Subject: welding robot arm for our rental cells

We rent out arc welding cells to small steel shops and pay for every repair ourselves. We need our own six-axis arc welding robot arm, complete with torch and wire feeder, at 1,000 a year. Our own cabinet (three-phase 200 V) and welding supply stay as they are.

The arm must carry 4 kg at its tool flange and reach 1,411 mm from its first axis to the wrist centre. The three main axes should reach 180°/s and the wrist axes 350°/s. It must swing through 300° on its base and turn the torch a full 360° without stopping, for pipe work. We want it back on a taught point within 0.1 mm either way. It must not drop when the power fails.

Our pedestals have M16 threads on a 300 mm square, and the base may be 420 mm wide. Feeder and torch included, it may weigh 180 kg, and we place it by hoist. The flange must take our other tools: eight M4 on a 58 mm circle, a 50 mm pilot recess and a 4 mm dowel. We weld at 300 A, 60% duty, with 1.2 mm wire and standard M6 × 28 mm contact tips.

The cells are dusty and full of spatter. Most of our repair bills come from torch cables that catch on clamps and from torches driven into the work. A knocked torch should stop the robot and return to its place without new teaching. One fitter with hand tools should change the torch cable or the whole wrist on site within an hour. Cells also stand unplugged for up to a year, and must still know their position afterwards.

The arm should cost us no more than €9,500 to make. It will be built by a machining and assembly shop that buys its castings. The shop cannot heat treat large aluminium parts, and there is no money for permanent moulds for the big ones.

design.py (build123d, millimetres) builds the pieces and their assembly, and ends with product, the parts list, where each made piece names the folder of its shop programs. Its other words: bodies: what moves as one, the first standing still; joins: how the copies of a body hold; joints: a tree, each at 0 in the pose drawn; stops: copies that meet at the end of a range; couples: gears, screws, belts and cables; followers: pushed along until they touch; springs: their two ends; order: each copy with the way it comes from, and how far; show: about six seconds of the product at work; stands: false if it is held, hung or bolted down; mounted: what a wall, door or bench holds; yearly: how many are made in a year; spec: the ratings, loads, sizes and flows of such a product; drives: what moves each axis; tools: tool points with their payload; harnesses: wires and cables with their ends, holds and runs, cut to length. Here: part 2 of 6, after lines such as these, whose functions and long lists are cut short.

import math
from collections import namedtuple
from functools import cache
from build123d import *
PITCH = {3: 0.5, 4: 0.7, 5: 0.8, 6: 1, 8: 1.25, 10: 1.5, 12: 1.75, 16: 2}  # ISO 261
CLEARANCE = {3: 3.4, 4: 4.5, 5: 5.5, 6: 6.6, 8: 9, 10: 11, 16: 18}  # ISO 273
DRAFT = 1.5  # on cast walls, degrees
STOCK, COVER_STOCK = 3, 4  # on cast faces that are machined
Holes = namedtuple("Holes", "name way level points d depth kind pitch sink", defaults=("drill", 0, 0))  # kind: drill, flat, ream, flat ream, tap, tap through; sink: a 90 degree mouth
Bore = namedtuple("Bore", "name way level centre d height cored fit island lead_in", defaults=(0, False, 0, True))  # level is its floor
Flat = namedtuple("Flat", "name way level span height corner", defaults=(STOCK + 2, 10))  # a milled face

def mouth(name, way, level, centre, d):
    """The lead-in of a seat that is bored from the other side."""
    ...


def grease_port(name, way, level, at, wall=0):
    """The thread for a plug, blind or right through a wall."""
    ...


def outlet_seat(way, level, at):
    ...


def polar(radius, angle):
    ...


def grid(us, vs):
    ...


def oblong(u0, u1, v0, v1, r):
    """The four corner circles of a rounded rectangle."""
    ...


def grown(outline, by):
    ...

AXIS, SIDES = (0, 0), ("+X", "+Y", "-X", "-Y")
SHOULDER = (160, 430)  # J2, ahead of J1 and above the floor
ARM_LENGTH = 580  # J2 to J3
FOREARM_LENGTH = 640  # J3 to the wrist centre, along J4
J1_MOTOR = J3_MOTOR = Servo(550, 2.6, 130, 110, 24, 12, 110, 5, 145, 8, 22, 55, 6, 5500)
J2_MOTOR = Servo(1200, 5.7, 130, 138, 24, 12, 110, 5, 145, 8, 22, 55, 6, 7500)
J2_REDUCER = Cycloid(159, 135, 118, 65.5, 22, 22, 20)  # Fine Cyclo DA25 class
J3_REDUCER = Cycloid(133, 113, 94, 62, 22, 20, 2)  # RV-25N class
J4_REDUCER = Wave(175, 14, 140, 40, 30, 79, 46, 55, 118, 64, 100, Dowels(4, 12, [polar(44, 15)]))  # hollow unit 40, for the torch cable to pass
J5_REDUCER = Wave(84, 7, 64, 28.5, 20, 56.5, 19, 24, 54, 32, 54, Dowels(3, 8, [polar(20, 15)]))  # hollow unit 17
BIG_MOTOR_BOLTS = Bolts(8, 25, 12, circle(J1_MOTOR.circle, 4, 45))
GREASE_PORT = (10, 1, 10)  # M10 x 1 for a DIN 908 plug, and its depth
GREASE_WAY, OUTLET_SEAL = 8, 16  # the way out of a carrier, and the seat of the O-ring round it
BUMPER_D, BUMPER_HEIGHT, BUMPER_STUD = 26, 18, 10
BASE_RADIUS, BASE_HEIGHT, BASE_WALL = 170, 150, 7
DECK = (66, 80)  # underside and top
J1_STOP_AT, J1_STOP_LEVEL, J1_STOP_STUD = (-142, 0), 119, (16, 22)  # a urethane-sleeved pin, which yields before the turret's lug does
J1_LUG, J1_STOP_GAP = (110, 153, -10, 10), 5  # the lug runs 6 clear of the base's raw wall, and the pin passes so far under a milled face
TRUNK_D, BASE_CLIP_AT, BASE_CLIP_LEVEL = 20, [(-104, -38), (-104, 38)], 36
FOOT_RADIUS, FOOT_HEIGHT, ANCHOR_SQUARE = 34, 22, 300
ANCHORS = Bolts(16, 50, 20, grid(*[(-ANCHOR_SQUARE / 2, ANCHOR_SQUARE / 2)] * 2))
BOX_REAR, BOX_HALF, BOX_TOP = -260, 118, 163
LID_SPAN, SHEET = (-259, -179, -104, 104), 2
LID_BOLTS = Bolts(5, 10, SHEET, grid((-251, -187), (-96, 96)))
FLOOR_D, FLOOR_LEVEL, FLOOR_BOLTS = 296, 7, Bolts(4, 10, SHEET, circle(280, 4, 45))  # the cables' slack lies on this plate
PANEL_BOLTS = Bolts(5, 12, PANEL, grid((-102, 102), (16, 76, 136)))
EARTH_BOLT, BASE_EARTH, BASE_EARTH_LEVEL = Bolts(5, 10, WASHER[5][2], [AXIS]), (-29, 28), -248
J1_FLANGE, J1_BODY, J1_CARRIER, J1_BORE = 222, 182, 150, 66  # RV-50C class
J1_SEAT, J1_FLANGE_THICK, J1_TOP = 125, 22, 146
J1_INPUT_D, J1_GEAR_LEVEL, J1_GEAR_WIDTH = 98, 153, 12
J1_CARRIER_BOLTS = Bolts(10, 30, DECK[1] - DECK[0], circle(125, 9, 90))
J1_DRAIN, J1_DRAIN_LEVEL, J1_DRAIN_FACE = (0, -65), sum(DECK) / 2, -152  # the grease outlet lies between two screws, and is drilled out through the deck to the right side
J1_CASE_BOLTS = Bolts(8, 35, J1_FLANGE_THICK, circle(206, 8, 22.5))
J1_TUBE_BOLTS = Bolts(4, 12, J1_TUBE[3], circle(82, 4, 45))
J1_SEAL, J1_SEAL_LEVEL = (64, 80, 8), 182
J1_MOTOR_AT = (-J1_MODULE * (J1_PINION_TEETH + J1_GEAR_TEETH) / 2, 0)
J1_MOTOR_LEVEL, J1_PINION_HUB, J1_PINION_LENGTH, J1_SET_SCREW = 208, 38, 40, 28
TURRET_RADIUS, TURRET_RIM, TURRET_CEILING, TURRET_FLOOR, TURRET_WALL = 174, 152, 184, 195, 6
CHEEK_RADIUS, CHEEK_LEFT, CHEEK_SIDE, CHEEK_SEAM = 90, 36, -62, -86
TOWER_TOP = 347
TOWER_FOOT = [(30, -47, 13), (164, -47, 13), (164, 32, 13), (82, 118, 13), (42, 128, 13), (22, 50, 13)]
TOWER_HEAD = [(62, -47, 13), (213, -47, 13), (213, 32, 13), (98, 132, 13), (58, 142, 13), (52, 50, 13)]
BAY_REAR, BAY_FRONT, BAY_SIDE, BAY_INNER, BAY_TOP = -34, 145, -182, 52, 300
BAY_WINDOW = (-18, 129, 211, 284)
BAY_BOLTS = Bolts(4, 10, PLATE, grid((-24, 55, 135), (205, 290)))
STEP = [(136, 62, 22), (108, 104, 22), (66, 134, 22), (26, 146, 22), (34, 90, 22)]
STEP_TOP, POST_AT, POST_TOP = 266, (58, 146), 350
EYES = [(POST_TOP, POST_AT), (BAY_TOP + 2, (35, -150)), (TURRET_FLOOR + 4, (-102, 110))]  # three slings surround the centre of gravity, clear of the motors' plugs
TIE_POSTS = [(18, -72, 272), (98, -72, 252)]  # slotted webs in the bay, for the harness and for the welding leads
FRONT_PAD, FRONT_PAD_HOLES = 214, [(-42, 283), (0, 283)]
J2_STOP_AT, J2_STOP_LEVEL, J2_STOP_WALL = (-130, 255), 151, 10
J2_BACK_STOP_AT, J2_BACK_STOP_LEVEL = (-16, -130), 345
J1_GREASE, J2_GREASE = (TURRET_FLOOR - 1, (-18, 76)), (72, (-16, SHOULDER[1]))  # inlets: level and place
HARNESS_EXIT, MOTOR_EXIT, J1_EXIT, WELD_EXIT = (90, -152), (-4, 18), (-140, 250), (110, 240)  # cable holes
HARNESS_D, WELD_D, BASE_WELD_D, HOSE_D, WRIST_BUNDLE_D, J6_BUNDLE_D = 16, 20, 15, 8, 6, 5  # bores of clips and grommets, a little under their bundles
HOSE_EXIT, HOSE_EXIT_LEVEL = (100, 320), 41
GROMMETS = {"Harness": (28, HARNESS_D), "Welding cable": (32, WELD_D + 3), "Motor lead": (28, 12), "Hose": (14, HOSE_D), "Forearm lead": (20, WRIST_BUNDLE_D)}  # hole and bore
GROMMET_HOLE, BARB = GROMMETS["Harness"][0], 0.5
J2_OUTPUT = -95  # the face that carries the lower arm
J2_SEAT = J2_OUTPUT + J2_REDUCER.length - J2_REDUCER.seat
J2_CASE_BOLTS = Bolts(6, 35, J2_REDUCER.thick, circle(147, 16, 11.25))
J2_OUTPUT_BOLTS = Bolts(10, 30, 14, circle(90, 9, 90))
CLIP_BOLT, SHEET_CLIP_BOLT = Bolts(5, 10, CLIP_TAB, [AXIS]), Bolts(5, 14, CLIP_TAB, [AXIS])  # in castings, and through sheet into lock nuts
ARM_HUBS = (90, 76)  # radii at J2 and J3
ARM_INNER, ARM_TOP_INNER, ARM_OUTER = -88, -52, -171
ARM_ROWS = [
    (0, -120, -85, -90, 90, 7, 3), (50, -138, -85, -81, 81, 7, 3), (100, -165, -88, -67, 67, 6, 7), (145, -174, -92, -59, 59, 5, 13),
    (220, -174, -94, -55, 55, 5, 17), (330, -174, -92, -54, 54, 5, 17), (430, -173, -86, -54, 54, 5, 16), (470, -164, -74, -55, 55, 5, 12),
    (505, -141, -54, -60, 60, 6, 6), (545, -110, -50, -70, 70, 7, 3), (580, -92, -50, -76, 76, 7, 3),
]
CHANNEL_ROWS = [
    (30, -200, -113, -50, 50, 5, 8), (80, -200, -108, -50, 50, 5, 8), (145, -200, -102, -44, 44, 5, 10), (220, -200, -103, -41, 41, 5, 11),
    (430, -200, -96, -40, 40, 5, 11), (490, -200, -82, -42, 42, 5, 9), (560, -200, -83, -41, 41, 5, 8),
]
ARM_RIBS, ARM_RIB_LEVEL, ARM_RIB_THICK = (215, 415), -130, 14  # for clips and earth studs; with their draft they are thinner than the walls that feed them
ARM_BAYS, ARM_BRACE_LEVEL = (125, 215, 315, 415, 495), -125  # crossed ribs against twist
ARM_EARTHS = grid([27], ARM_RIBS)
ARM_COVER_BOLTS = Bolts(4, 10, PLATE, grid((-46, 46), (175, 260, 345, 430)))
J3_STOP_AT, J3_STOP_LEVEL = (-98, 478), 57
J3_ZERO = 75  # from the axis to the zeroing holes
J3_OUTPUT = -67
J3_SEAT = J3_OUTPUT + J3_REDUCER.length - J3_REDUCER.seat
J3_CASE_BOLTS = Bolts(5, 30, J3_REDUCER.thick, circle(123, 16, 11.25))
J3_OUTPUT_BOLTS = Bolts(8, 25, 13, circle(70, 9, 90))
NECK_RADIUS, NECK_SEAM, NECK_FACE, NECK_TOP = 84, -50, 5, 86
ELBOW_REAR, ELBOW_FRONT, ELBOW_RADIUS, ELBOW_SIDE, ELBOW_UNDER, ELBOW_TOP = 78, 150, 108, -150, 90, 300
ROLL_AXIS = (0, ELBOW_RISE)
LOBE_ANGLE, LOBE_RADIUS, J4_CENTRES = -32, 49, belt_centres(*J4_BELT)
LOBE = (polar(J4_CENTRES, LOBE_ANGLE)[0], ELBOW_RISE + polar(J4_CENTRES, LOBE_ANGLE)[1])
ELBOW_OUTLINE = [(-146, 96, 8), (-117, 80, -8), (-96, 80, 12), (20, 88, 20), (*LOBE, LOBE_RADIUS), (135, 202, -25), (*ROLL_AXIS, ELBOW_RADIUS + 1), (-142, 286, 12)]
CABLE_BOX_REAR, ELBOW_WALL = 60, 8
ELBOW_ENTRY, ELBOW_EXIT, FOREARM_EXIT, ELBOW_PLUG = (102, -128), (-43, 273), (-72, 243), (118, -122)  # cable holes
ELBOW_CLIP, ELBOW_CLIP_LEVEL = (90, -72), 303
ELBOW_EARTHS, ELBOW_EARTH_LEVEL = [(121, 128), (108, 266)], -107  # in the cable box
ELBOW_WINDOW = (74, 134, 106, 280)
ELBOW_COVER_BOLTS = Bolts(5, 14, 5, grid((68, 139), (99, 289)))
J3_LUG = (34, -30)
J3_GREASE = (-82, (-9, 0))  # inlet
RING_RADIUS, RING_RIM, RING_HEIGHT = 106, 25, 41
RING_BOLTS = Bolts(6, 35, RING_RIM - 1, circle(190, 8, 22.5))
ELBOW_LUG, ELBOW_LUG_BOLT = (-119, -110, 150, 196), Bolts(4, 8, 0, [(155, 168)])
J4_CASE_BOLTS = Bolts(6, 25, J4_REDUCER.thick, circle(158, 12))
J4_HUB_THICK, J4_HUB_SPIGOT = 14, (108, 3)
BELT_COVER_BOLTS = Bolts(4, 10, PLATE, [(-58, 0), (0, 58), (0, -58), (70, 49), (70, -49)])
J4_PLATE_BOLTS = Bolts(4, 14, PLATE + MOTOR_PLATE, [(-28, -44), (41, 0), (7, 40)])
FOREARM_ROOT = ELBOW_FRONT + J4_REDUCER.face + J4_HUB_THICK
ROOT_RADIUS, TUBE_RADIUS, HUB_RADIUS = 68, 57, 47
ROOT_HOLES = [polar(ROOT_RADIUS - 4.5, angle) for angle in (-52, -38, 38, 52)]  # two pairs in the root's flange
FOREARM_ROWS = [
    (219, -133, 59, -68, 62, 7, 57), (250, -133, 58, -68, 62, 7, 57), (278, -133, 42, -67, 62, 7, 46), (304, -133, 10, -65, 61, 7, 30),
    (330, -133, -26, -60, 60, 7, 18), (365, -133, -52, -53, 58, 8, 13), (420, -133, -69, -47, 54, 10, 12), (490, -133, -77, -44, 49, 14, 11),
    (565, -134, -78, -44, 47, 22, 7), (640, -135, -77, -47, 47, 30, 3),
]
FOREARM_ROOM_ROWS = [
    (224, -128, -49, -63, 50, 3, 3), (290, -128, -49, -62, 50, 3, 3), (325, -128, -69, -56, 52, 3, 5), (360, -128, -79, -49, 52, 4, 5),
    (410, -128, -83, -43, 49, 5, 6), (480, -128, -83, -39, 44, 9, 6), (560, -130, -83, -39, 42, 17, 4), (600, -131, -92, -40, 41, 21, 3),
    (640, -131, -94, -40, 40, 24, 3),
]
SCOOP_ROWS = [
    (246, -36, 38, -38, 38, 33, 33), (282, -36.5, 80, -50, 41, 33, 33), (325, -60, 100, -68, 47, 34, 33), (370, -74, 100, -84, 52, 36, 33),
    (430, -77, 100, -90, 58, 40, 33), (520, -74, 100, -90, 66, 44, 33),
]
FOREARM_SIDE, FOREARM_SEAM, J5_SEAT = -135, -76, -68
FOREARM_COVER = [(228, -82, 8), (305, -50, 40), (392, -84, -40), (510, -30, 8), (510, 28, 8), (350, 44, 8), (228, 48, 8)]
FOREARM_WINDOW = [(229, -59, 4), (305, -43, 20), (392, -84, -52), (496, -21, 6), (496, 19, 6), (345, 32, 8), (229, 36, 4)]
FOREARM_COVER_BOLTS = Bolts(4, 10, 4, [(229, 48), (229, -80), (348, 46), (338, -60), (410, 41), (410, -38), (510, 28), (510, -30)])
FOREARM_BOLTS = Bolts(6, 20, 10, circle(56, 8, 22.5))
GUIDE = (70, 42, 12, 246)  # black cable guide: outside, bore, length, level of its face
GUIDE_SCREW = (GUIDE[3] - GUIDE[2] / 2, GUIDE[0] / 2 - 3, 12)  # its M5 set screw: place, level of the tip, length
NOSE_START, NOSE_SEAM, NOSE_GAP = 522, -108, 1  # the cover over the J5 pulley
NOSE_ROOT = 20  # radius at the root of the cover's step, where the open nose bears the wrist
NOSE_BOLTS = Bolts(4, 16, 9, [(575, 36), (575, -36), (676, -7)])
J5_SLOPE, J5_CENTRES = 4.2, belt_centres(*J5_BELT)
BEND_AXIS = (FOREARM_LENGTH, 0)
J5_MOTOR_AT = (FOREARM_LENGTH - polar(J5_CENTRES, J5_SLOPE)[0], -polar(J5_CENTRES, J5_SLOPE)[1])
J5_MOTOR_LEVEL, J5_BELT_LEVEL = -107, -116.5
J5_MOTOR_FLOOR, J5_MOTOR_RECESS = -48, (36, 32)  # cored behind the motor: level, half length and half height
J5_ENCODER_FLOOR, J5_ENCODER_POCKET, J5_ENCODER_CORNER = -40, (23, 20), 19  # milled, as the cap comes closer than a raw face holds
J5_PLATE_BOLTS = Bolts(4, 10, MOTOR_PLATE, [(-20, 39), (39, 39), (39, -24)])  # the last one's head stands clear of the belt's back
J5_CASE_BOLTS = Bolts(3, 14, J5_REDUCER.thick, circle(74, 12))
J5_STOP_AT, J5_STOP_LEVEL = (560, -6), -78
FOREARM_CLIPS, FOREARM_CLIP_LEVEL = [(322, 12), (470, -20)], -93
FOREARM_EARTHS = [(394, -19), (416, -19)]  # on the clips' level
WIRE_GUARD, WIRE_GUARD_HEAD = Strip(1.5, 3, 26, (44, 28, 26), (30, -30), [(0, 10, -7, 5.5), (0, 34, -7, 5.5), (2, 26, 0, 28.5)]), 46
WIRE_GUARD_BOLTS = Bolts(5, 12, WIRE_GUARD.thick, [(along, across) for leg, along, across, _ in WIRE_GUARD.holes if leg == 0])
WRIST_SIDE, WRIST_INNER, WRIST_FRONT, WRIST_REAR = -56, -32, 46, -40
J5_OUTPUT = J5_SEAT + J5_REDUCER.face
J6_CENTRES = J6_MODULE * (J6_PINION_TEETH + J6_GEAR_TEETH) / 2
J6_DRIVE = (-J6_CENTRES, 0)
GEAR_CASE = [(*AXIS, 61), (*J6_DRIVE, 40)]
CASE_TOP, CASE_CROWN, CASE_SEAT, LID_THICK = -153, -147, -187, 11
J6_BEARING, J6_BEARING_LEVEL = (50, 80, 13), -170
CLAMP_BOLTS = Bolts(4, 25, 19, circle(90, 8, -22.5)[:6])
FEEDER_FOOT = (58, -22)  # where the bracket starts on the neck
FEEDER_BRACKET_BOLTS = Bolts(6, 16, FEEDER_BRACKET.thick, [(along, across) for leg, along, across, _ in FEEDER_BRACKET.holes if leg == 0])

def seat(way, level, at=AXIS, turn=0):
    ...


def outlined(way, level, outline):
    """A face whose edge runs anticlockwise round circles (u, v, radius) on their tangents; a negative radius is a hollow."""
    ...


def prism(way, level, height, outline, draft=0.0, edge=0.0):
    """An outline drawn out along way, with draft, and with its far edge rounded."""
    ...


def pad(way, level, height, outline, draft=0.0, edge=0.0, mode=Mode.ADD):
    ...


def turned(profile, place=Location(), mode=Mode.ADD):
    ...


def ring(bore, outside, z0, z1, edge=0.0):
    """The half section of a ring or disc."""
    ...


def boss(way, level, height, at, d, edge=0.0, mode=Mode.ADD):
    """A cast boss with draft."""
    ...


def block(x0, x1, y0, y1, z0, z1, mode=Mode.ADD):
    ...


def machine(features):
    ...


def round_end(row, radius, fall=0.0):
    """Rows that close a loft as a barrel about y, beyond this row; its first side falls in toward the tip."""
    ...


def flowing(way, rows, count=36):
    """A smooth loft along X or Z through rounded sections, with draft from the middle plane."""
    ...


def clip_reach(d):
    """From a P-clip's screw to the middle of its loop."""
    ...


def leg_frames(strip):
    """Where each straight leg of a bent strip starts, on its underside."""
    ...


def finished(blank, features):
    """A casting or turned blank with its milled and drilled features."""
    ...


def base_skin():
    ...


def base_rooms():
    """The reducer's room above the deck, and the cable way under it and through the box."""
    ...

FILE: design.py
BASE_CUTS = [
    Flat("sole", "-Z", 0, (-290, 215, -215, 215), corner=25),
    Bore("underside of the deck", "-Z", DECK[0], AXIS, 172, 5),
    *[Bore("clip seat", "-Z", BASE_CLIP_LEVEL, at, 24, 3) for at in BASE_CLIP_AT], CLIP_BOLT._replace(points=BASE_CLIP_AT).tapped("-Z", BASE_CLIP_LEVEL),
    Holes("floor plate seats", "-Z", FLOOR_LEVEL - 3, FLOOR_BOLTS.points, 18, 3, "flat"), FLOOR_BOLTS.tapped("-Z", FLOOR_LEVEL),
    J1_CARRIER_BOLTS.through("-Z", DECK[1]), J1_TUBE_BOLTS.tapped("-Z", DECK[0]),
    Holes("anchor holes", "-Z", 0, ANCHORS.points, CLEARANCE[ANCHORS.m], FOOT_HEIGHT),
    Flat("lid face", "+Z", BOX_TOP, (-285, -90, -135, 135), corner=25),
    Bore("rim", "+Z", BASE_HEIGHT, AXIS, 2 * TURRET_RADIUS + 6, 14, 200),
    Bore("top of the deck", "+Z", DECK[1] + 3, AXIS, 180, 5),
    Bore("carrier seat", "+Z", DECK[1], AXIS, J1_CARRIER, 3, fit=True),
    Bore("way for the tube", "+Z", DECK[0] - 1, AXIS, J1_BORE + 2, DECK[1] - DECK[0] + 1),
    *[Bore("anchor spot face", "+Z", ANCHORS.grip, at, 32, 4, 18) for at in ANCHORS.points],
    LID_BOLTS.tapped("+Z", BOX_TOP), Holes("J1 zeroing hole", "+Z", BOX_TOP, [(LID_SPAN[1] - 6, 0)], 6, 8, "ream"),
    Bore("stop seat", "+Z", J1_STOP_LEVEL, J1_STOP_AT, BUMPER_D + 2, 3), Holes("stop thread", "+Z", J1_STOP_LEVEL, [J1_STOP_AT], J1_STOP_STUD[0], J1_STOP_STUD[1] + 4, "tap", PITCH[J1_STOP_STUD[0]]),
    Holes("way to the drain", "+Z", DECK[1], [J1_DRAIN], GREASE_WAY, DECK[1] - J1_DRAIN_LEVEL + 4, "flat"),
    Holes("drain spot face", "-Y", -BASE_RADIUS, [(0, J1_DRAIN_LEVEL)], 18, BASE_RADIUS + J1_DRAIN_FACE, "flat"), grease_port("J1 grease outlet", "-Y", J1_DRAIN_FACE, (0, J1_DRAIN_LEVEL)),
    Holes("grease drain", "-Y", J1_DRAIN_FACE, [(0, J1_DRAIN_LEVEL)], GREASE_PORT[0] - GREASE_PORT[1], J1_DRAIN[1] - J1_DRAIN_FACE),
    Flat("connector plate face", "-X", BOX_REAR, (-140, 140, -25, 190), corner=25),
    PANEL_BOLTS.tapped("-X", BOX_REAR),
    Holes("earth spot face", "-X", BASE_EARTH_LEVEL - 3, [BASE_EARTH], 18, 3, "flat"), EARTH_BOLT.about(BASE_EARTH).tapped("-X", BASE_EARTH_LEVEL, 10),
]


def cast(skin, rooms):
    with BuildPart() as part:
        add(skin)
        for room in rooms:
            add(room, mode=Mode.SUBTRACT)
    return part.part


def make_base():
    return finished(cast(base_skin(), base_rooms()), BASE_CUTS)


# ---------------------------------------------------------------- turret
def tower(inset, z0, z1):
    """The wedge under the shoulder, between two levels."""
    shares = [(z, (z - TURRET_FLOOR) / (TOWER_TOP - TURRET_FLOOR)) for z in (z0, z1)]
    rims = [outlined("+Z", z, [(u + (u1 - u) * t, v + (v1 - v) * t, r - inset) for (u, v, r), (u1, v1, _) in zip(TOWER_FOOT, TOWER_HEAD)]).outer_wire() for z, t in shares]
    solid = Solid.make_loft(rims, ruled=True)
    return solid.fillet(3 if inset else 7, solid.faces().sort_by(Axis.Z)[-1].edges())


def cheek():
    """The upright that carries J2, dished on the left for the motor."""
    with BuildPart() as part:
        pad("+Y", CHEEK_SIDE, CHEEK_LEFT - CHEEK_SIDE, [(40, 176, 10), (163, 176, 10), (*SHOULDER, CHEEK_RADIUS)])
        fillet(part.faces().sort_by(Axis.Y)[0].edges(), 5)
        dish = prism("+Y", STOCK, CHEEK_LEFT, [(*SHOULDER, CHEEK_RADIUS + 1), (330, 440, 10), (300, 560, 10), (20, 560, 10), (-20, 470, 10)], -25)
        add(dish.split(Plane.XY.offset(TOWER_TOP - 1)), mode=Mode.SUBTRACT)
        turned([(0, 7), (CHEEK_RADIUS + 0.5, 7, 2), (CHEEK_RADIUS + 0.5, STOCK - CHEEK_SEAM), (0, STOCK - CHEEK_SEAM)], seat("-Y", 0, SHOULDER, -90))
    return part.part


@cache
def turret_skin():
    with BuildPart() as part:
        pad("+Z", TURRET_RIM, TURRET_FLOOR - TURRET_RIM, [(*AXIS, TURRET_RADIUS), (150, -42, 40), (150, 26, 40)], DRAFT, 10)
        turned([(TURRET_RADIUS + 1, TURRET_RIM - 1), (220, TURRET_RIM - 1), (220, BOX_TOP + 14), (TURRET_RADIUS + 3, BOX_TOP + 9, 2)], mode=Mode.SUBTRACT)  # clears the connector box
        boss("-Z", TURRET_RIM, TURRET_RIM - J1_SEAT + STOCK, AXIS, J1_FLANGE + 8)  # reducer seat
        boss("-Z", TURRET_RIM, 12, J1_MOTOR_AT, 72)
        pad("-Z", TURRET_RIM, TURRET_RIM - J1_SEAT + STOCK, oblong(*J1_LUG, 4), DRAFT)  # J1 stop lug
        add(tower(0, TURRET_FLOOR - 8, TOWER_TOP))
        add(cheek())
        bay = [(BAY_SIDE - STOCK, TURRET_FLOOR + 1, 0), (-130, TURRET_FLOOR - 9, 0), (BAY_INNER, TURRET_FLOOR - 9, 0), (BAY_INNER - 8, BAY_TOP - 8, 8), (BAY_SIDE - STOCK, BAY_TOP, 0)]
        bay = prism("+X", BAY_REAR, BAY_FRONT - BAY_REAR, bay)
        add(bay.fillet(6, bay.edges().filter_by(Axis.Y).group_by(Axis.Z)[-1]))
        pad("+Z", TURRET_FLOOR - 12, STEP_TOP - TURRET_FLOOR + 12, STEP, 4, 8)  # step on the left
        pad("+Z", STEP_TOP - 20, POST_TOP + 22 - STEP_TOP, oblong(POST_AT[0] - 15, POST_AT[0] + 15, 128, POST_AT[1] + 13, 10), edge=3)  # lifting post
        half = J1_MOTOR.frame / 2 + 1
        pad("+Z", TURRET_FLOOR - 12, J1_MOTOR_LEVEL + STOCK - TURRET_FLOOR + 12, oblong(J1_MOTOR_AT[0] - half, J1_MOTOR_AT[0] + half + 8, -half, half, 22))
        pad("+X", 190, FRONT_PAD + 2 - 190, oblong(-54, 14, 263, 301, 5), 3)  # accessory pad
        boss("+X", BAY_FRONT - 4, J2_STOP_LEVEL + 6 - BAY_FRONT, J2_STOP_AT, 40)
        boss("+Z", BAY_TOP - TURRET_WALL + 1, J2_BACK_STOP_LEVEL + TURRET_WALL + 1 - BAY_TOP, J2_BACK_STOP_AT, 30)
        for level, at in EYES[1:]:
            boss("+Z", level - 12, 14, at, 28)
        pad("+Z", SHOULDER[1] + 72, 34, oblong(150, 212, -82, -18, 10), 8, 3)  # zeroing pad
    return part.part


@cache
def turret_rooms():
    """The gear room, the skirt, the harness bay with the hollow tower, and the J2 reducer's room."""
    with BuildPart() as gears:
        turned([(0, J1_SEAT - 25), (J1_BODY / 2 - STOCK, J1_SEAT - 25), (J1_BODY / 2 - STOCK, J1_TOP + 4), (104, J1_TOP + 10, 3), (104, TURRET_CEILING, 4), (52, TURRET_CEILING), (48, J1_SEAL_LEVEL - 1), (0, J1_SEAL_LEVEL - 1)])
    with BuildPart() as skirt:
        turned([(J1_FLANGE / 2 + 5, TURRET_RIM - 1), (TURRET_RADIUS - TURRET_WALL, TURRET_RIM - 1), (TURRET_RADIUS - 8, TURRET_CEILING + 2, 6), (J1_FLANGE / 2 + 6, TURRET_CEILING + 2, 4)])
        boss("-Z", TURRET_FLOOR, 50, J1_MOTOR_AT, 80, mode=Mode.SUBTRACT)
        boss("-Z", TURRET_FLOOR, 27, EYES[2][1], 26, mode=Mode.SUBTRACT)
        pad("-Z", TURRET_FLOOR, 50, oblong(100, 180, -14, 14, 4), DRAFT, mode=Mode.SUBTRACT)
    with BuildPart() as bay:
        add(tower(TURRET_WALL, TURRET_FLOOR + 1, TOWER_TOP - 9))
        pad("+Z", TURRET_FLOOR + 2, STEP_TOP - TURRET_FLOOR - 9, grown(STEP, -8), 4, 4)
        top, inner = BAY_TOP - TURRET_WALL, BAY_INNER - TURRET_WALL
        pad("+X", BAY_REAR + 5, BAY_FRONT - BAY_REAR - 5 - J2_STOP_WALL, [(BAY_SIDE + 16, TURRET_FLOOR + 11, 4), (-130, TURRET_FLOOR + 4, 4), (inner - 4, TURRET_FLOOR + 4, 4), (inner - 4, top - 4, 4), (BAY_SIDE + 16, top - 4, 4)])
        pad("-Y", BAY_SIDE + 20, 50, oblong(*BAY_WINDOW, 10))
        boss("-Z", TOWER_TOP, 36, POST_AT, 36, mode=Mode.SUBTRACT)
        boss("-Z", BAY_TOP, 27, EYES[1][1], 24, mode=Mode.SUBTRACT)
        for x, y, z in TIE_POSTS:
            pad("+Z", TURRET_FLOOR, BAY_TOP - TURRET_FLOOR, oblong(x - 3, x + 3, y - 15, y + 15, 2), mode=Mode.SUBTRACT)
            for side in (-1, 1):
                pad("+X", x - 4, 8, oblong(y - 8, y + 8, z + 11 * side - 6, z + 11 * side + 6, 3))
    with BuildPart() as shoulder:
        turned([(0, -25), (J2_MOTOR.pilot / 2 - STOCK, -25), (J2_MOTOR.pilot / 2 - STOCK, 30), (J2_REDUCER.body / 2 - STOCK, 30), (J2_REDUCER.body / 2 - STOCK, STOCK - J2_SEAT),
                (J2_REDUCER.flange / 2 - 2, STOCK - J2_SEAT), (J2_REDUCER.flange / 2 - 2, 110), (0, 110)], seat("-Y", 0, SHOULDER))
    return [gears.part, skirt.part, bay.part, shoulder.part]


TURRET_CUTS = [
    Bore("J1 reducer face", "-Z", J1_SEAT, AXIS, J1_FLANGE + 16, 4, J1_BODY - 8),
    Bore("J1 reducer seat", "-Z", J1_TOP + 2, AXIS, J1_BODY, J1_TOP + 2 - J1_SEAT, J1_BODY - 10, True),
    Bore("seal face", "-Z", J1_SEAL_LEVEL, AXIS, J1_SEAL[1] + 24, 3),
    Bore("seal seat", "-Z", J1_SEAL_LEVEL + J1_SEAL[2], AXIS, J1_SEAL[1], J1_SEAL[2], fit=True),
    Bore("cable way", "-Z", TURRET_FLOOR + 5, AXIS, J1_BORE, 11),
    Flat("underside of the stop lug", "-Z", J1_SEAT, (J1_LUG[0] - 5, J1_LUG[1] + 10, -15, 15), STOCK + 0.5),
    Flat("way for the stop pin", "-Z", J1_STOP_LEVEL + BUMPER_HEIGHT + J1_STOP_GAP, (-150, -120, -42, 42), 3),
    J1_CASE_BOLTS.tapped("-Z", J1_SEAT),
    Flat("J1 motor face", "+Z", J1_MOTOR_LEVEL, (-185, BAY_REAR - 1, -85, 85)),
    Bore("J1 motor seat", "+Z", J1_MOTOR_LEVEL - 6, J1_MOTOR_AT, J1_MOTOR.pilot, 6, fit=True),
    Bore("pinion room", "+Z", J1_GEAR_LEVEL - 4, J1_MOTOR_AT, 54, J1_MOTOR_LEVEL - J1_GEAR_LEVEL - 2),
    BIG_MOTOR_BOLTS.about(J1_MOTOR_AT).tapped("+Z", J1_MOTOR_LEVEL),
    Bore("grease plug spot face", "+Z", *J1_GREASE, 24, 3), grease_port("J1 grease inlet", "+Z", *J1_GREASE, 14),
    *[Bore("cable hole", "+Z", BAY_TOP - TURRET_WALL - 4, at, GROMMET_HOLE, TURRET_WALL + 5) for at in (HARNESS_EXIT, MOTOR_EXIT)],
    *[Bore("eye bolt spot face", "+Z", level, at, 32, 4) for level, at in EYES],
    *[Holes("eye bolt thread", "+Z", level, [at], 10, 20, "tap", PITCH[10]) for level, at in EYES],
    Bore("back bumper face", "+Z", J2_BACK_STOP_LEVEL, J2_BACK_STOP_AT, 32, 4),
    Holes("back bumper thread", "+Z", J2_BACK_STOP_LEVEL, [J2_BACK_STOP_AT], 6, BUMPER_STUD + 2, "tap", PITCH[6]),
    Holes("J2 zeroing holes", "+Z", SHOULDER[1] + 106, [(184, -64), (184, -36)], 6, 8, "ream"),
    Bore("cheek rim", "-Y", CHEEK_SEAM, SHOULDER, 2 * CHEEK_RADIUS + 8, 4, J2_REDUCER.flange - 6),
    Bore("room for the J2 case", "-Y", J2_SEAT - 4, SHOULDER, J2_REDUCER.flange + 4, J2_SEAT - 4 - CHEEK_SEAM, J2_REDUCER.flange - 6),
    Bore("J2 reducer face", "-Y", J2_SEAT, SHOULDER, J2_REDUCER.flange + 3, 4, J2_REDUCER.body - 8),
    Bore("J2 reducer seat", "-Y", J2_SEAT + 24, SHOULDER, J2_REDUCER.body, 24, J2_MOTOR.pilot - 8, True),
    Bore("J2 motor seat", "-Y", STOCK + 1, SHOULDER, J2_MOTOR.pilot, STOCK + 1 - J2_SEAT - 24, J2_MOTOR.pilot - 8, True, lead_in=False),
    J2_CASE_BOLTS.about(SHOULDER).tapped("-Y", J2_SEAT),
    Flat("bay face", "-Y", BAY_SIDE, (-55, 165, 170, 320), corner=25),
    BAY_BOLTS.tapped("-Y", BAY_SIDE),
    Flat("J2 motor face", "+Y", 0, [c + side * (J2_MOTOR.frame / 2 + 2) for c in SHOULDER for side in (-1, 1)], 4, 16),
    mouth("J2 motor seat", "+Y", 0, SHOULDER, J2_MOTOR.pilot),
    BIG_MOTOR_BOLTS.about(SHOULDER).tapped("+Y", 0),
    Flat("accessory pad", "+X", FRONT_PAD, (-70, 30, 250, 303), 3),
    Holes("accessory threads", "+X", FRONT_PAD, FRONT_PAD_HOLES, 6, 8, "tap", PITCH[6]),
    Bore("bumper face", "+X", J2_STOP_LEVEL, J2_STOP_AT, 44, 4),
    Holes("bumper thread", "+X", J2_STOP_LEVEL, [J2_STOP_AT], 6, J2_STOP_LEVEL - BAY_FRONT + J2_STOP_WALL, "tap through", PITCH[6]),
    Bore("hose spot face", "-X", HOSE_EXIT_LEVEL, HOSE_EXIT, 24, 7), Holes("hose hole", "-X", HOSE_EXIT_LEVEL, [HOSE_EXIT], GROMMETS["Hose"][0], 10),
    Bore("grease plug spot face", "-X", *J2_GREASE, 24, 16), grease_port("J2 grease inlet", "-X", *J2_GREASE), Holes("J2 grease way", "-X", J2_GREASE[0], [J2_GREASE[1]], 6, 40),
]
TURRET_JIG_CUTS = [Holes("J1 cable hole", "-X", BAY_REAR, [J1_EXIT], GROMMET_HOLE, 15), Holes("J1 zeroing hole", "-X", -TURRET_RADIUS, [(0, BOX_TOP + 9)], 6, 9, "ream"),
                   Holes("hole in the skirt", "-Y", -TURRET_RADIUS, [(0, TURRET_RIM + 12)], 4, 9)]


def make_turret():
    return finished(cast(turret_skin(), turret_rooms()), TURRET_CUTS + TURRET_JIG_CUTS)


# ---------------------------------------------------------------- lower arm
ARM_TOP = (0, ARM_LENGTH)


@cache
def arm_skin():
    with BuildPart() as part:
        add(flowing("+Z", round_end(ARM_ROWS[0], -ARM_HUBS[0], 8)[::-1] + ARM_ROWS + round_end(ARM_ROWS[-1], ARM_HUBS[1], 10), 48))
        boss("+X", 45, J3_STOP_LEVEL - 43, J3_STOP_AT, 34)
        for z0, z1 in ((118, 200), (350, 440)):  # ribs on the inner side
            pad("+Y", -98, 17, oblong(-8, 8, z0, z1, 7), 8, 3)
        boss("+Y", -98, 15, (-26, 345), 16, 3)  # lug beside the upper rib
    return part.part


@cache
def arm_rooms():
    """The cable channel, which runs out into a dish at each hub."""
    with BuildPart() as channel:
        add(flowing("+Z", CHANNEL_ROWS, 16))
        for centre, floor, r in ((AXIS, J2_OUTPUT - J2_OUTPUT_BOLTS.grip, 66), (ARM_TOP, J3_OUTPUT - J3_OUTPUT_BOLTS.grip, 53)):
            turned([(0, 2), (r, 2, 3), (r + 4, 198 + floor), (0, 198 + floor)], seat("-Y", floor, centre))
        for z in ARM_RIBS:
            pad("-Y", -80, -78 - ARM_RIB_LEVEL, oblong(-60, 60, z - ARM_RIB_THICK / 2, z + ARM_RIB_THICK / 2, 4), DRAFT, mode=Mode.SUBTRACT)
        for z0, z1 in zip(ARM_BAYS, ARM_BAYS[1:]):
            for side in (-1, 1):
                pad("-Y", -76, -76 - ARM_BRACE_LEVEL, [(-52 * side, z0 + 6, 4.5), (52 * side, z1 - 6, 4.5)], DRAFT, mode=Mode.SUBTRACT)
    return [channel.part]


ARM_CLIPS = [(-clip_reach(HARNESS_D), z) for z in ARM_RIBS]
ARM_OUTLETS = [(J2_OUTPUT, J2_OUTPUT_BOLTS.grip, AXIS), (J3_OUTPUT, J3_OUTPUT_BOLTS.grip, ARM_TOP)]  # for grease, in the middle of each hub: face, wall and place
ARM_CUTS = [
    Bore("J2 hub face", "+Y", ARM_INNER, AXIS, 2 * ARM_HUBS[0] + 36, 4),
    Bore("J2 output seat", "+Y", J2_OUTPUT, AXIS, J2_REDUCER.output, 4, fit=True),
    Bore("room for the J2 case", "+Y", J2_OUTPUT + 4, AXIS, J2_REDUCER.body + 4, 3),
    Bore("J3 hub face", "+Y", ARM_TOP_INNER, ARM_TOP, 2 * NECK_RADIUS + 16, 4),
    Bore("room for the J3 case", "+Y", J3_OUTPUT + 4, ARM_TOP, J3_REDUCER.flange + 3, ARM_TOP_INNER - J3_OUTPUT - 4),
    Bore("J3 output seat", "+Y", J3_OUTPUT, ARM_TOP, J3_REDUCER.output, 4, fit=True),
    Holes("J2 zeroing hole", "+Y", -81, [(0, 130)], 6, 8, "ream"), Holes("J3 zeroing hole", "+Y", ARM_TOP_INNER, [(0, ARM_LENGTH - J3_ZERO)], 6, 34, "ream"),
    Flat("cover face", "-Y", ARM_OUTER, (-85, 105, 90, 490), 6, 25),
    Bore("J2 screw face", "-Y", J2_OUTPUT - J2_OUTPUT_BOLTS.grip, AXIS, 112, 7),
    Bore("J3 screw face", "-Y", J3_OUTPUT - J3_OUTPUT_BOLTS.grip, ARM_TOP, 90, 7),
    *[Flat("clip face", "-Y", ARM_RIB_LEVEL, (-34, 37, z - 14, z + 14), 4) for z in ARM_RIBS],
    *[cut for face, wall, at in ARM_OUTLETS for cut in (outlet_seat("+Y", face, at), grease_port("grease outlet", "+Y", face, at, wall))],
    J2_OUTPUT_BOLTS.through("-Y", J2_OUTPUT), J3_OUTPUT_BOLTS.about(ARM_TOP).through("-Y", J3_OUTPUT),
    ARM_COVER_BOLTS.tapped("-Y", ARM_OUTER), CLIP_BOLT._replace(points=ARM_CLIPS).tapped("-Y", ARM_RIB_LEVEL), EARTH_BOLT._replace(points=ARM_EARTHS).tapped("-Y", ARM_RIB_LEVEL),
    Bore("bumper face", "+X", J3_STOP_LEVEL, J3_STOP_AT, 36, 5),
    Holes("bumper thread", "+X", J3_STOP_LEVEL, [J3_STOP_AT], 6, BUMPER_STUD + 2, "tap", PITCH[6]),
]


def make_lower_arm():
    return finished(cast(arm_skin(), arm_rooms()), ARM_CUTS)


# ---------------------------------------------------------------- elbow housing
def elbow_neck():
    """The drum on J3 and the web that sweeps up from it, in front of the motor, into the housing."""
    with BuildPart() as part:
        pad("+Y", NECK_SEAM, 120, [(*AXIS, NECK_RADIUS), (135, 71, 12)])
        fillet(part.faces().sort_by(Axis.Y)[0].edges(), 4)
        pad("+X", -100, 260, oblong(NECK_FACE + STOCK, 200, -200, 76, 52), mode=Mode.SUBTRACT)
        block(-100, ELBOW_REAR - 6, NECK_FACE + STOCK, 100, -100, 100, Mode.SUBTRACT)
    return part.part


@cache
def elbow_skin():
    with BuildPart() as part:
        pad("+X", ELBOW_REAR - STOCK, ELBOW_FRONT - ELBOW_REAR + 1, ELBOW_OUTLINE, DRAFT, 5)
        boss("+X", ELBOW_FRONT - 8, 8 + STOCK, ROLL_AXIS, 2 * RING_RADIUS - 2)  # face for the ring
        pad("+X", ELBOW_FRONT - 8, 8, [(0, 150, 40), (LOBE[0] + 16, LOBE[1] - 2, 18)], 10)  # raised gusset to the lobe
        pad("+X", CABLE_BOX_REAR, 30, oblong(ELBOW_SIDE - STOCK - 1, -100, ELBOW_UNDER - 3, ELBOW_TOP - 1, 8), DRAFT)  # back of the cable box
        add(elbow_neck())
        pad("+Z", NECK_TOP - 26, 28, oblong(8, ELBOW_REAR, NECK_SEAM + 2, NECK_FACE, 5))  # pad for the feeder
        pad("+Z", ELBOW_TOP - 4, 16, oblong(98, 146, -30, 30, 6), 8, 2)  # zeroing and accessory pad
        pad("+X", ELBOW_FRONT - 8, 20, oblong(*ELBOW_LUG, 2))  # lug beside the ring
        boss("+Z", ELBOW_TOP - 8, 10, ELBOW_PLUG, 50)
        boss("-Z", -66, 26, J3_LUG, 28, 3)  # stop lug
    return part.part

@cache
def elbow_rooms():
    """The belt room, the cable box, the J3 reducer's room and a pocket in the neck."""
    with BuildPart() as belt:
        pad("+X", ELBOW_REAR + 12, ELBOW_FRONT - ELBOW_REAR - 32, [(*LOBE, LOBE_RADIUS - 10), (135, 202, -35), (*ROLL_AXIS, ELBOW_RADIUS - 10)], DRAFT, 5)
        pad("-X", ELBOW_REAR + 14, 40, [(*LOBE, 34), (*ROLL_AXIS, 50)])
        turned(ring(0, J4_REDUCER.body - 2 * STOCK, -30, 25), seat("+X", ELBOW_FRONT, ROLL_AXIS))
    with BuildPart() as box:
        pad("+Y", ELBOW_SIDE + 6, 39, [(CABLE_BOX_REAR + 30, ELBOW_UNDER + 30, 22), (ELBOW_FRONT - 31, ELBOW_UNDER + 30, 22), (ELBOW_FRONT - 31, ELBOW_TOP - 32, 22), (CABLE_BOX_REAR + 30, ELBOW_TOP - 32, 22)], edge=4)
        pad("-Y", ELBOW_SIDE + 10, 36, oblong(*ELBOW_WINDOW, 16))
        pad("+X", ELBOW_REAR + 17, 33, [(-118, 190, 22), (-80, 236, 15)])  # way into the belt room
        for at in ELBOW_EARTHS:
            boss("-Y", ELBOW_EARTH_LEVEL + 4, 6, at, 16, mode=Mode.SUBTRACT)
    with BuildPart() as neck:
        turned([(0, -30), (J3_MOTOR.pilot / 2 - STOCK, -30), (J3_MOTOR.pilot / 2 - STOCK, STOCK - J3_SEAT), (J3_REDUCER.flange / 2 - 2, STOCK - J3_SEAT), (J3_REDUCER.flange / 2 - 2, 75), (0, 75)], seat("-Y", 0))
        pad("+Y", -75, 68, [(90, 38, 6), (112, 62, 6), (68, 62, 6)], edge=3)
    return [belt.part, box.part, neck.part]


LOBE_PLUG = (LOBE[0] + 20, LOBE[1] - 2)
ELBOW_CUTS = [
    Bore("ring face", "+X", ELBOW_FRONT, ROLL_AXIS, 2 * RING_RADIUS + 4, 5, J4_REDUCER.body - 8),
    Bore("J4 reducer seat", "+X", ELBOW_FRONT - 22, ROLL_AXIS, J4_REDUCER.body, 22, J4_REDUCER.body - 8, True),
    J4_CASE_BOLTS.about(ROLL_AXIS).tapped("+X", ELBOW_FRONT), RING_BOLTS.about(ROLL_AXIS).tapped("+X", ELBOW_FRONT),
    Holes("plug spot face", "+X", ELBOW_FRONT + 1, [LOBE_PLUG], 18, 2, "flat"),
    Holes("belt gauge port", "+X", ELBOW_FRONT - 1, [LOBE_PLUG], 10, 20, "tap through", 1),
    Holes("accessory threads", "+X", ELBOW_FRONT, [(98, 132), (6, 84)], 6, 10, "tap", PITCH[6]),
    Flat("belt cover face", "-X", ELBOW_REAR, (-96, 180, 92, 325), 4),
    Bore("face round the motor", "-X", ELBOW_REAR, LOBE, 2 * LOBE_RADIUS + 8, 4, 60),
    BELT_COVER_BOLTS.about(ROLL_AXIS, LOBE_ANGLE).tapped("-X", ELBOW_REAR, 12), J4_PLATE_BOLTS.about(LOBE, LOBE_ANGLE).tapped("-X", ELBOW_REAR),
    Bore("cable hole", "-X", ELBOW_REAR + 13, ELBOW_EXIT, GROMMET_HOLE, 13), Bore("cable hole", "-X", ELBOW_REAR + 13, FOREARM_EXIT, GROMMETS["Forearm lead"][0], 13),
    Holes("grease plug spot face", "-X", -NECK_RADIUS - 1, [J3_GREASE[1]], 18, J3_GREASE[0] + NECK_RADIUS + 1, "flat"),
    grease_port("J3 grease inlet", "-X", *J3_GREASE), Holes("J3 grease way", "-X", J3_GREASE[0], [(J3_GREASE[1][0] + 2, 0)], 4, 32),
    Bore("J3 reducer face", "-Y", J3_SEAT, AXIS, J3_REDUCER.flange + 3, J3_SEAT - NECK_SEAM + 1, J3_MOTOR.pilot - 8),
    Bore("J3 reducer seat", "-Y", J3_SEAT + 24, AXIS, J3_REDUCER.body, 24, J3_MOTOR.pilot - 8, True),
    Bore("J3 motor seat", "-Y", NECK_FACE + STOCK + 1, AXIS, J3_MOTOR.pilot, NECK_FACE + STOCK + 1 - J3_SEAT - 24, J3_MOTOR.pilot - 8, True, lead_in=False),
    J3_CASE_BOLTS.tapped("-Y", J3_SEAT), Holes("J3 zeroing hole", "-Y", NECK_SEAM, [(0, -J3_ZERO)], 6, 8, "ream"),
    Flat("side cover face", "-Y", ELBOW_SIDE, (35, 170, 70, 320), corner=25),
    ELBOW_COVER_BOLTS.tapped("-Y", ELBOW_SIDE),
    Holes("earth spot faces", "-Y", ELBOW_EARTH_LEVEL - 3, ELBOW_EARTHS, 18, 3, "flat"), EARTH_BOLT._replace(points=ELBOW_EARTHS).tapped("-Y", ELBOW_EARTH_LEVEL),
    Flat("J3 motor face", "+Y", NECK_FACE, (-95, 70, -95, 72), 4), Flat("face over the motor", "+Y", NECK_FACE, (-70, 50, 56, 96), 4),
    mouth("J3 motor seat", "+Y", NECK_FACE, AXIS, J3_MOTOR.pilot),
    BIG_MOTOR_BOLTS.tapped("+Y", NECK_FACE),
    Flat("feeder pad", "+Z", NECK_TOP, (-5, 60, -65, 20), 4),
    FEEDER_BRACKET_BOLTS.about(FEEDER_FOOT, 180).tapped("+Z", NECK_TOP),
    Flat("clip face", "+Z", ELBOW_CLIP_LEVEL, (78, 126, -86, -50), 4), CLIP_BOLT.about(ELBOW_CLIP).tapped("+Z", ELBOW_CLIP_LEVEL),
    Bore("plug face", "+Z", ELBOW_TOP, ELBOW_PLUG, 54, 4),
    Bore("spare cable hole", "+Z", ELBOW_TOP - 18, ELBOW_PLUG, 26, 18),
    Holes("J4 zeroing holes", "+Z", ELBOW_TOP + 12, grid([137], (-10, 10)), 4, 8, "ream"), Holes("accessory threads", "+Z", ELBOW_TOP + 12, grid([110], (-20, 20)), 5, 8, "tap", PITCH[5]),
    Bore("grommet face", "-Z", ELBOW_UNDER, ELBOW_ENTRY, GROMMET_HOLE + 10, 24),
    Bore("cable hole", "-Z", ELBOW_UNDER + ELBOW_WALL + 3, ELBOW_ENTRY, GROMMET_HOLE, ELBOW_WALL + 3),
]
ELBOW_JIG_CUTS = [ELBOW_LUG_BOLT.tapped("-Y", ELBOW_LUG[0], ELBOW_LUG[1] - ELBOW_LUG[0]), Holes("hole in the lobe", "+Y", LOBE[0] + LOBE_RADIUS, [(112, LOBE[1])], 4, 4, "flat")]


def make_elbow_housing():
    return finished(cast(elbow_skin(), elbow_rooms()), ELBOW_CUTS + ELBOW_JIG_CUTS)


# ---------------------------------------------------------------- forearm
@cache
def forearm_skin():
    with BuildPart() as part:
        add(flowing("+X", FOREARM_ROWS + round_end(FOREARM_ROWS[-1], HUB_RADIUS, 28), 44))
        turned([(0, -STOCK - 2), (ROOT_RADIUS, -STOCK - 2), (ROOT_RADIUS, 9, 2), (TUBE_RADIUS + 2, 14), (TUBE_RADIUS, 20), (TUBE_RADIUS - 1, 32), (0, 32)], seat("+X", FOREARM_ROOT))
        pad("+Y", FOREARM_SIDE - 2, 20, FOREARM_COVER, 4, 4)  # rim for the cover
        boss("+Y", -90, 92 + J5_SEAT, BEND_AXIS, J5_REDUCER.flange + 6)
        boss("+Y", J5_STOP_LEVEL - 4, 6, J5_STOP_AT, 28)
        pad("+Z", 38, 16, oblong(FOREARM_LENGTH - 16, FOREARM_LENGTH + 16, -92, -79, 3), 3)  # zeroing pad
        for x, z in ((478, -18), (484, -2), (490, 14)):  # ribs on the inner side
            pad("+Y", -80, 6, oblong(x, x + 36, z - 3, z + 3, 2.5), 8, 1)
    return part.part


def nose_step(inside):
    """The rounded step for the nose cover, so far inside its milled faces."""
    rear, floor, front, side = NOSE_START + inside, NOSE_SEAM - inside, FOREARM_LENGTH + 60, NOSE_SEAM - 40
    return prism("+Z", -60, 120, [(rear, side, 0), (front, side, 0), (front, floor, 0), (NOSE_START + NOSE_ROOT, NOSE_SEAM - NOSE_ROOT, NOSE_ROOT - inside)])


WIRE_GUARD_TIP = leg_frames(WIRE_GUARD)[-1] * Pos(WIRE_GUARD.legs[-1], 0, WIRE_GUARD.thick)
WIRE_GUARD_AT = tuple(c - d for c, d in zip(BEND_AXIS, polar(WIRE_GUARD_TIP.position.X, J5_SLOPE)))
WIRE_GUARD_SCREWS = WIRE_GUARD_BOLTS.about(WIRE_GUARD_AT, J5_SLOPE)


def about_j5_motor(halves, less=0):
    """The span of an oblong on the J5 motor's axis."""
    return tuple(centre + side * (half - less) for centre, half in zip(J5_MOTOR_AT, halves) for side in (-1, 1))


@cache
def belt_room():
    """The room for the J5 motor and belt."""
    with BuildPart() as room:
        add(flowing("+X", FOREARM_ROOM_ROWS + round_end(FOREARM_ROOM_ROWS[-1], 40, 20), 30))
        pad("-Y", -122, 40, FOREARM_WINDOW)
        pad("-Y", J5_MOTOR_FLOOR, 12, oblong(*about_j5_motor(J5_MOTOR_RECESS), 8))
        pad("-Y", J5_ENCODER_FLOOR - STOCK, 12, oblong(*about_j5_motor(J5_ENCODER_POCKET, STOCK), J5_ENCODER_CORNER - STOCK))
        for at in J5_PLATE_BOLTS.about(J5_MOTOR_AT).points:
            boss("-Y", -40, -38 - J5_MOTOR_LEVEL, at, 15, mode=Mode.SUBTRACT)
        x, z = J5_PLATE_BOLTS.about(J5_MOTOR_AT).points[-1]
        pad("-Y", -40, -43 - J5_MOTOR_LEVEL, [(x, z, 5), (x, z - 15, 5)], mode=Mode.SUBTRACT)  # web from the lowest boss to the wall
        for at in FOREARM_CLIPS + FOREARM_EARTHS:
            boss("-Y", -50, -48 - FOREARM_CLIP_LEVEL, at, 17, mode=Mode.SUBTRACT)
        boss("-Y", -76, 20, J5_STOP_AT, 16, mode=Mode.SUBTRACT)
        for (x, z), (dx, dz) in zip(NOSE_BOLTS.points, ((0, 10), (0, -10), (10, 0))):
            pad("-Y", -78, 60, [(x, z, 6.5), (x + dx, z + dz, 6.5)], DRAFT, mode=Mode.SUBTRACT)
    return room.part


@cache
def forearm_rooms():
    """The belt's room, the scoop that the torch cable leaves by, and the open nose."""
    with BuildPart() as room:
        add(belt_room())
        pad("-Y", -78, -77 - NOSE_SEAM + STOCK, [(*at, 7) for at in WIRE_GUARD_SCREWS.points], DRAFT, mode=Mode.SUBTRACT)  # rib for the wire guard
    with BuildPart() as scoop:
        add(flowing("+X", SCOOP_ROWS, 14))
        turned([(0, -25), (20, -25), (20, FOREARM_BOLTS.grip + STOCK), (31, FOREARM_BOLTS.grip + STOCK), (31, 56), (0, 56)], seat("+X", FOREARM_ROOT))
        pad("+Z", 10, 21, [(220, -14, 10), (241, -62, 11)])  # way for the wrist's wires
    return [room.part, scoop.part, nose_step(STOCK)]


FOREARM_CUTS = [
    Flat("cover face", "-Y", FOREARM_SIDE, (200, 540, -110, 80), 4, 25),
    *[Bore("motor plate seat", "-Y", J5_MOTOR_LEVEL, at, 16, 4) for at in J5_PLATE_BOLTS.about(J5_MOTOR_AT).points],
    Flat("pocket for the encoder", "-Y", J5_ENCODER_FLOOR, about_j5_motor(J5_ENCODER_POCKET), J5_ENCODER_FLOOR - J5_MOTOR_FLOOR + 2, J5_ENCODER_CORNER),
    *[Bore("clip or earth seat", "-Y", FOREARM_CLIP_LEVEL, at, 16, 4) for at in FOREARM_CLIPS + FOREARM_EARTHS],
    FOREARM_COVER_BOLTS.tapped("-Y", FOREARM_SIDE)._replace(depth=10), J5_PLATE_BOLTS.about(J5_MOTOR_AT).tapped("-Y", J5_MOTOR_LEVEL),
    CLIP_BOLT._replace(points=FOREARM_CLIPS).tapped("-Y", FOREARM_CLIP_LEVEL), EARTH_BOLT._replace(points=FOREARM_EARTHS).tapped("-Y", FOREARM_CLIP_LEVEL),
    Bore("J5 reducer face", "+Y", J5_SEAT, BEND_AXIS, 2 * HUB_RADIUS, 4),
    Bore("neck under the wrist's skirt", "+Y", FOREARM_SEAM, BEND_AXIS, J5_REDUCER.flange + 30, J5_SEAT - FOREARM_SEAM, island=J5_REDUCER.flange + 1),
    Bore("J5 reducer seat", "+Y", J5_SEAT - 30, BEND_AXIS, J5_REDUCER.body, 30, fit=True),
    J5_CASE_BOLTS.about(BEND_AXIS).tapped("+Y", J5_SEAT),
    Bore("bumper face", "+Y", J5_STOP_LEVEL + 1, J5_STOP_AT, 32, 3),
    Holes("bumper thread", "+Y", J5_STOP_LEVEL + 1, [J5_STOP_AT], 6, BUMPER_STUD + 2, "tap", PITCH[6]),
    Holes("way to the set screw", "+Y", TUBE_RADIUS + 3, [(GUIDE_SCREW[0], 0)], 6, TUBE_RADIUS + 3 - sum(GUIDE_SCREW[1:]), "flat"),
    Holes("set screw thread", "+Y", sum(GUIDE_SCREW[1:]), [(GUIDE_SCREW[0], 0)], 5, 14, "tap through", PITCH[5]),
    Bore("root face", "-X", FOREARM_ROOT - 2, AXIS, 2 * ROOT_RADIUS + 4, 4, 36),
    Bore("hub seat", "-X", FOREARM_ROOT, AXIS, J4_HUB_SPIGOT[0], 2, 36, True),
    Bore("cable bore", "-X", FOREARM_ROOT + 14, AXIS, J4_REDUCER.bore, 14, 36, True),
    Holes("accessory threads", "-X", FOREARM_ROOT - 2, ROOT_HOLES, 4, 15, "tap through", PITCH[4]),
    Holes("M6 clearance holes", "-X", FOREARM_ROOT, FOREARM_BOLTS.points, CLEARANCE[6], FOREARM_BOLTS.grip + 1),
    Bore("guide seat", "+X", GUIDE[3] - GUIDE[2], AXIS, GUIDE[0], GUIDE[2] + 20, 60),
    Bore("room for the screws", "+X", FOREARM_ROOT + FOREARM_BOLTS.grip, AXIS, GUIDE[0] - 3, GUIDE[3] - GUIDE[2] - FOREARM_ROOT - FOREARM_BOLTS.grip, 36),
]
NOSE_SEAT_CUTS = [
    Flat("step for the nose cover", "-Y", NOSE_SEAM - NOSE_ROOT, (NOSE_START, NOSE_START + 24, -62, 62), NOSE_SEAM - NOSE_ROOT - FOREARM_SIDE),
    Flat("nose cover face", "-Y", NOSE_SEAM, (NOSE_START + NOSE_ROOT, FOREARM_LENGTH + 70, -62, 70), 4), NOSE_BOLTS.tapped("-Y", NOSE_SEAM), WIRE_GUARD_SCREWS.tapped("-Y", NOSE_SEAM),
]
FOREARM_JIG_CUTS = [Holes("J4 zeroing holes", "+Z", ROOT_RADIUS, grid([FOREARM_ROOT + 3], (-10, 10)), 4, 8, "ream"), Holes("J5 zeroing holes", "+Z", 54, grid((FOREARM_LENGTH - 6, FOREARM_LENGTH + 6), [-85.5]), 3, 6, "ream")]


def make_forearm():
    with BuildPart() as part:
        add(cast(forearm_skin(), forearm_rooms()))
        add(nose_step(0), mode=Mode.SUBTRACT)
        machine(FOREARM_CUTS + NOSE_SEAT_CUTS + FOREARM_JIG_CUTS)
    return part.part


NOSE_COVER_CUTS = [Flat("joint face", "+Y", NOSE_SEAM, (NOSE_START - 20, FOREARM_LENGTH + 65, -65, 65), COVER_STOCK, 25), NOSE_BOLTS.sunk("-Y", NOSE_SEAM, 18), NOSE_BOLTS.through("-Y", NOSE_SEAM),
                   Flat("way for the wires", "+Y", FOREARM_SIDE + 3.5, (FOREARM_LENGTH - 44, FOREARM_LENGTH + 6, -12, 10), 3, 5),
                   Holes("accessory threads", "-Y", FOREARM_SIDE + 1, grid([562], (-10, 10)), 3, 6, "tap through", PITCH[3])]


def nose_cover_casting():
    with BuildPart() as corner:
        add(nose_step(NOSE_GAP))
        pad("-Y", NOSE_SEAM + COVER_STOCK, 20, oblong(NOSE_START + NOSE_ROOT + NOSE_GAP, FOREARM_LENGTH + 60, -60, 60, 0))  # stock on the joint face
    with BuildPart() as part:
        add(forearm_skin())
        add(corner.part, mode=Mode.INTERSECT)
        add(belt_room(), mode=Mode.SUBTRACT)
    return part.part


def make_nose_cover():
    return finished(nose_cover_casting(), NOSE_COVER_CUTS)


# ---------------------------------------------------------------- wrist body
@cache
def wrist_skin():
    with BuildPart() as part:
        turned(ring(0, 2 * HUB_RADIUS, -2, WRIST_INNER - FOREARM_SEAM + 1), seat("-Y", WRIST_INNER, turn=-90))
        pad("-Y", WRIST_INNER + 2, WRIST_INNER + 2 - WRIST_SIDE, [(WRIST_REAR + 8, CASE_SEAT + 7, 8), (WRIST_FRONT - 8, CASE_SEAT + 7, 8), (WRIST_FRONT - 8, -5, 8), (WRIST_REAR + 8, -5, 8)], edge=5)
        pad("+Z", CASE_SEAT - 2, CASE_TOP - CASE_SEAT + 1, GEAR_CASE, edge=4)
        for at, d in [(AXIS, 88), *[(at, 20) for at in CLAMP_BOLTS.points]]:  # the crown, scalloped round its screws
            boss("+Z", CASE_TOP - 4, CASE_CROWN - CASE_TOP + 4, at, d)
        rib = prism("+Y", -3, 6, [(52, CASE_TOP - 7, 0), (60.5, CASE_TOP - 7, 0), (60, CASE_TOP - 2, 0), (55, CASE_CROWN - 1, 0), (52, CASE_CROWN - 1, 0)])
        add([Rot(0, 0, math.degrees(math.atan2(y, x))) * rib for x, y in CLAMP_BOLTS.points[:4]])  # from the crown down to the case's rim
        pad("+Z", CASE_TOP - 4, 6, oblong(-J6_CENTRES - 26, -J6_CENTRES + 30, -26, 26, 4))  # pad for the gearhead
        pad("-Y", WRIST_SIDE + 2, 16, oblong(-35, -21, -100, -40, 4), 3, 2)  # stop rib
        pad("+Z", 38, 16, oblong(-16, 16, -73, -60, 3), 3)  # zeroing pad
    return part.part


@cache
def wrist_rooms():
    """The skirt round the J5 reducer, the wire channel and the J6 gear room."""
    with BuildPart() as skirt:
        turned([(0, 2), (24.5, 2), (24.5, 5), (31, 5), (31, 10), (41.5, 10), (41.5, 50), (0, 50)], seat("-Y", J5_OUTPUT))
    with BuildPart() as channel:
        pad("-Y", -10, 30, [(1, -118, 19), (0, 0, 24)], DRAFT)
    with BuildPart() as gears:
        turned([(0, CASE_SEAT - 22), (49, CASE_SEAT - 22), (49, J6_BEARING_LEVEL - 2), (33, J6_BEARING_LEVEL - 2), (33, CASE_TOP - 1), (0, CASE_TOP - 1)])
        boss("+Z", CASE_SEAT - 22, 43, J6_DRIVE, 60)
    return [skirt.part, channel.part, gears.part]


WRIST_CLIP, WRIST_EARTH, WRIST_CLIP_LEVEL = (-5, -70), (-6, -116), -41
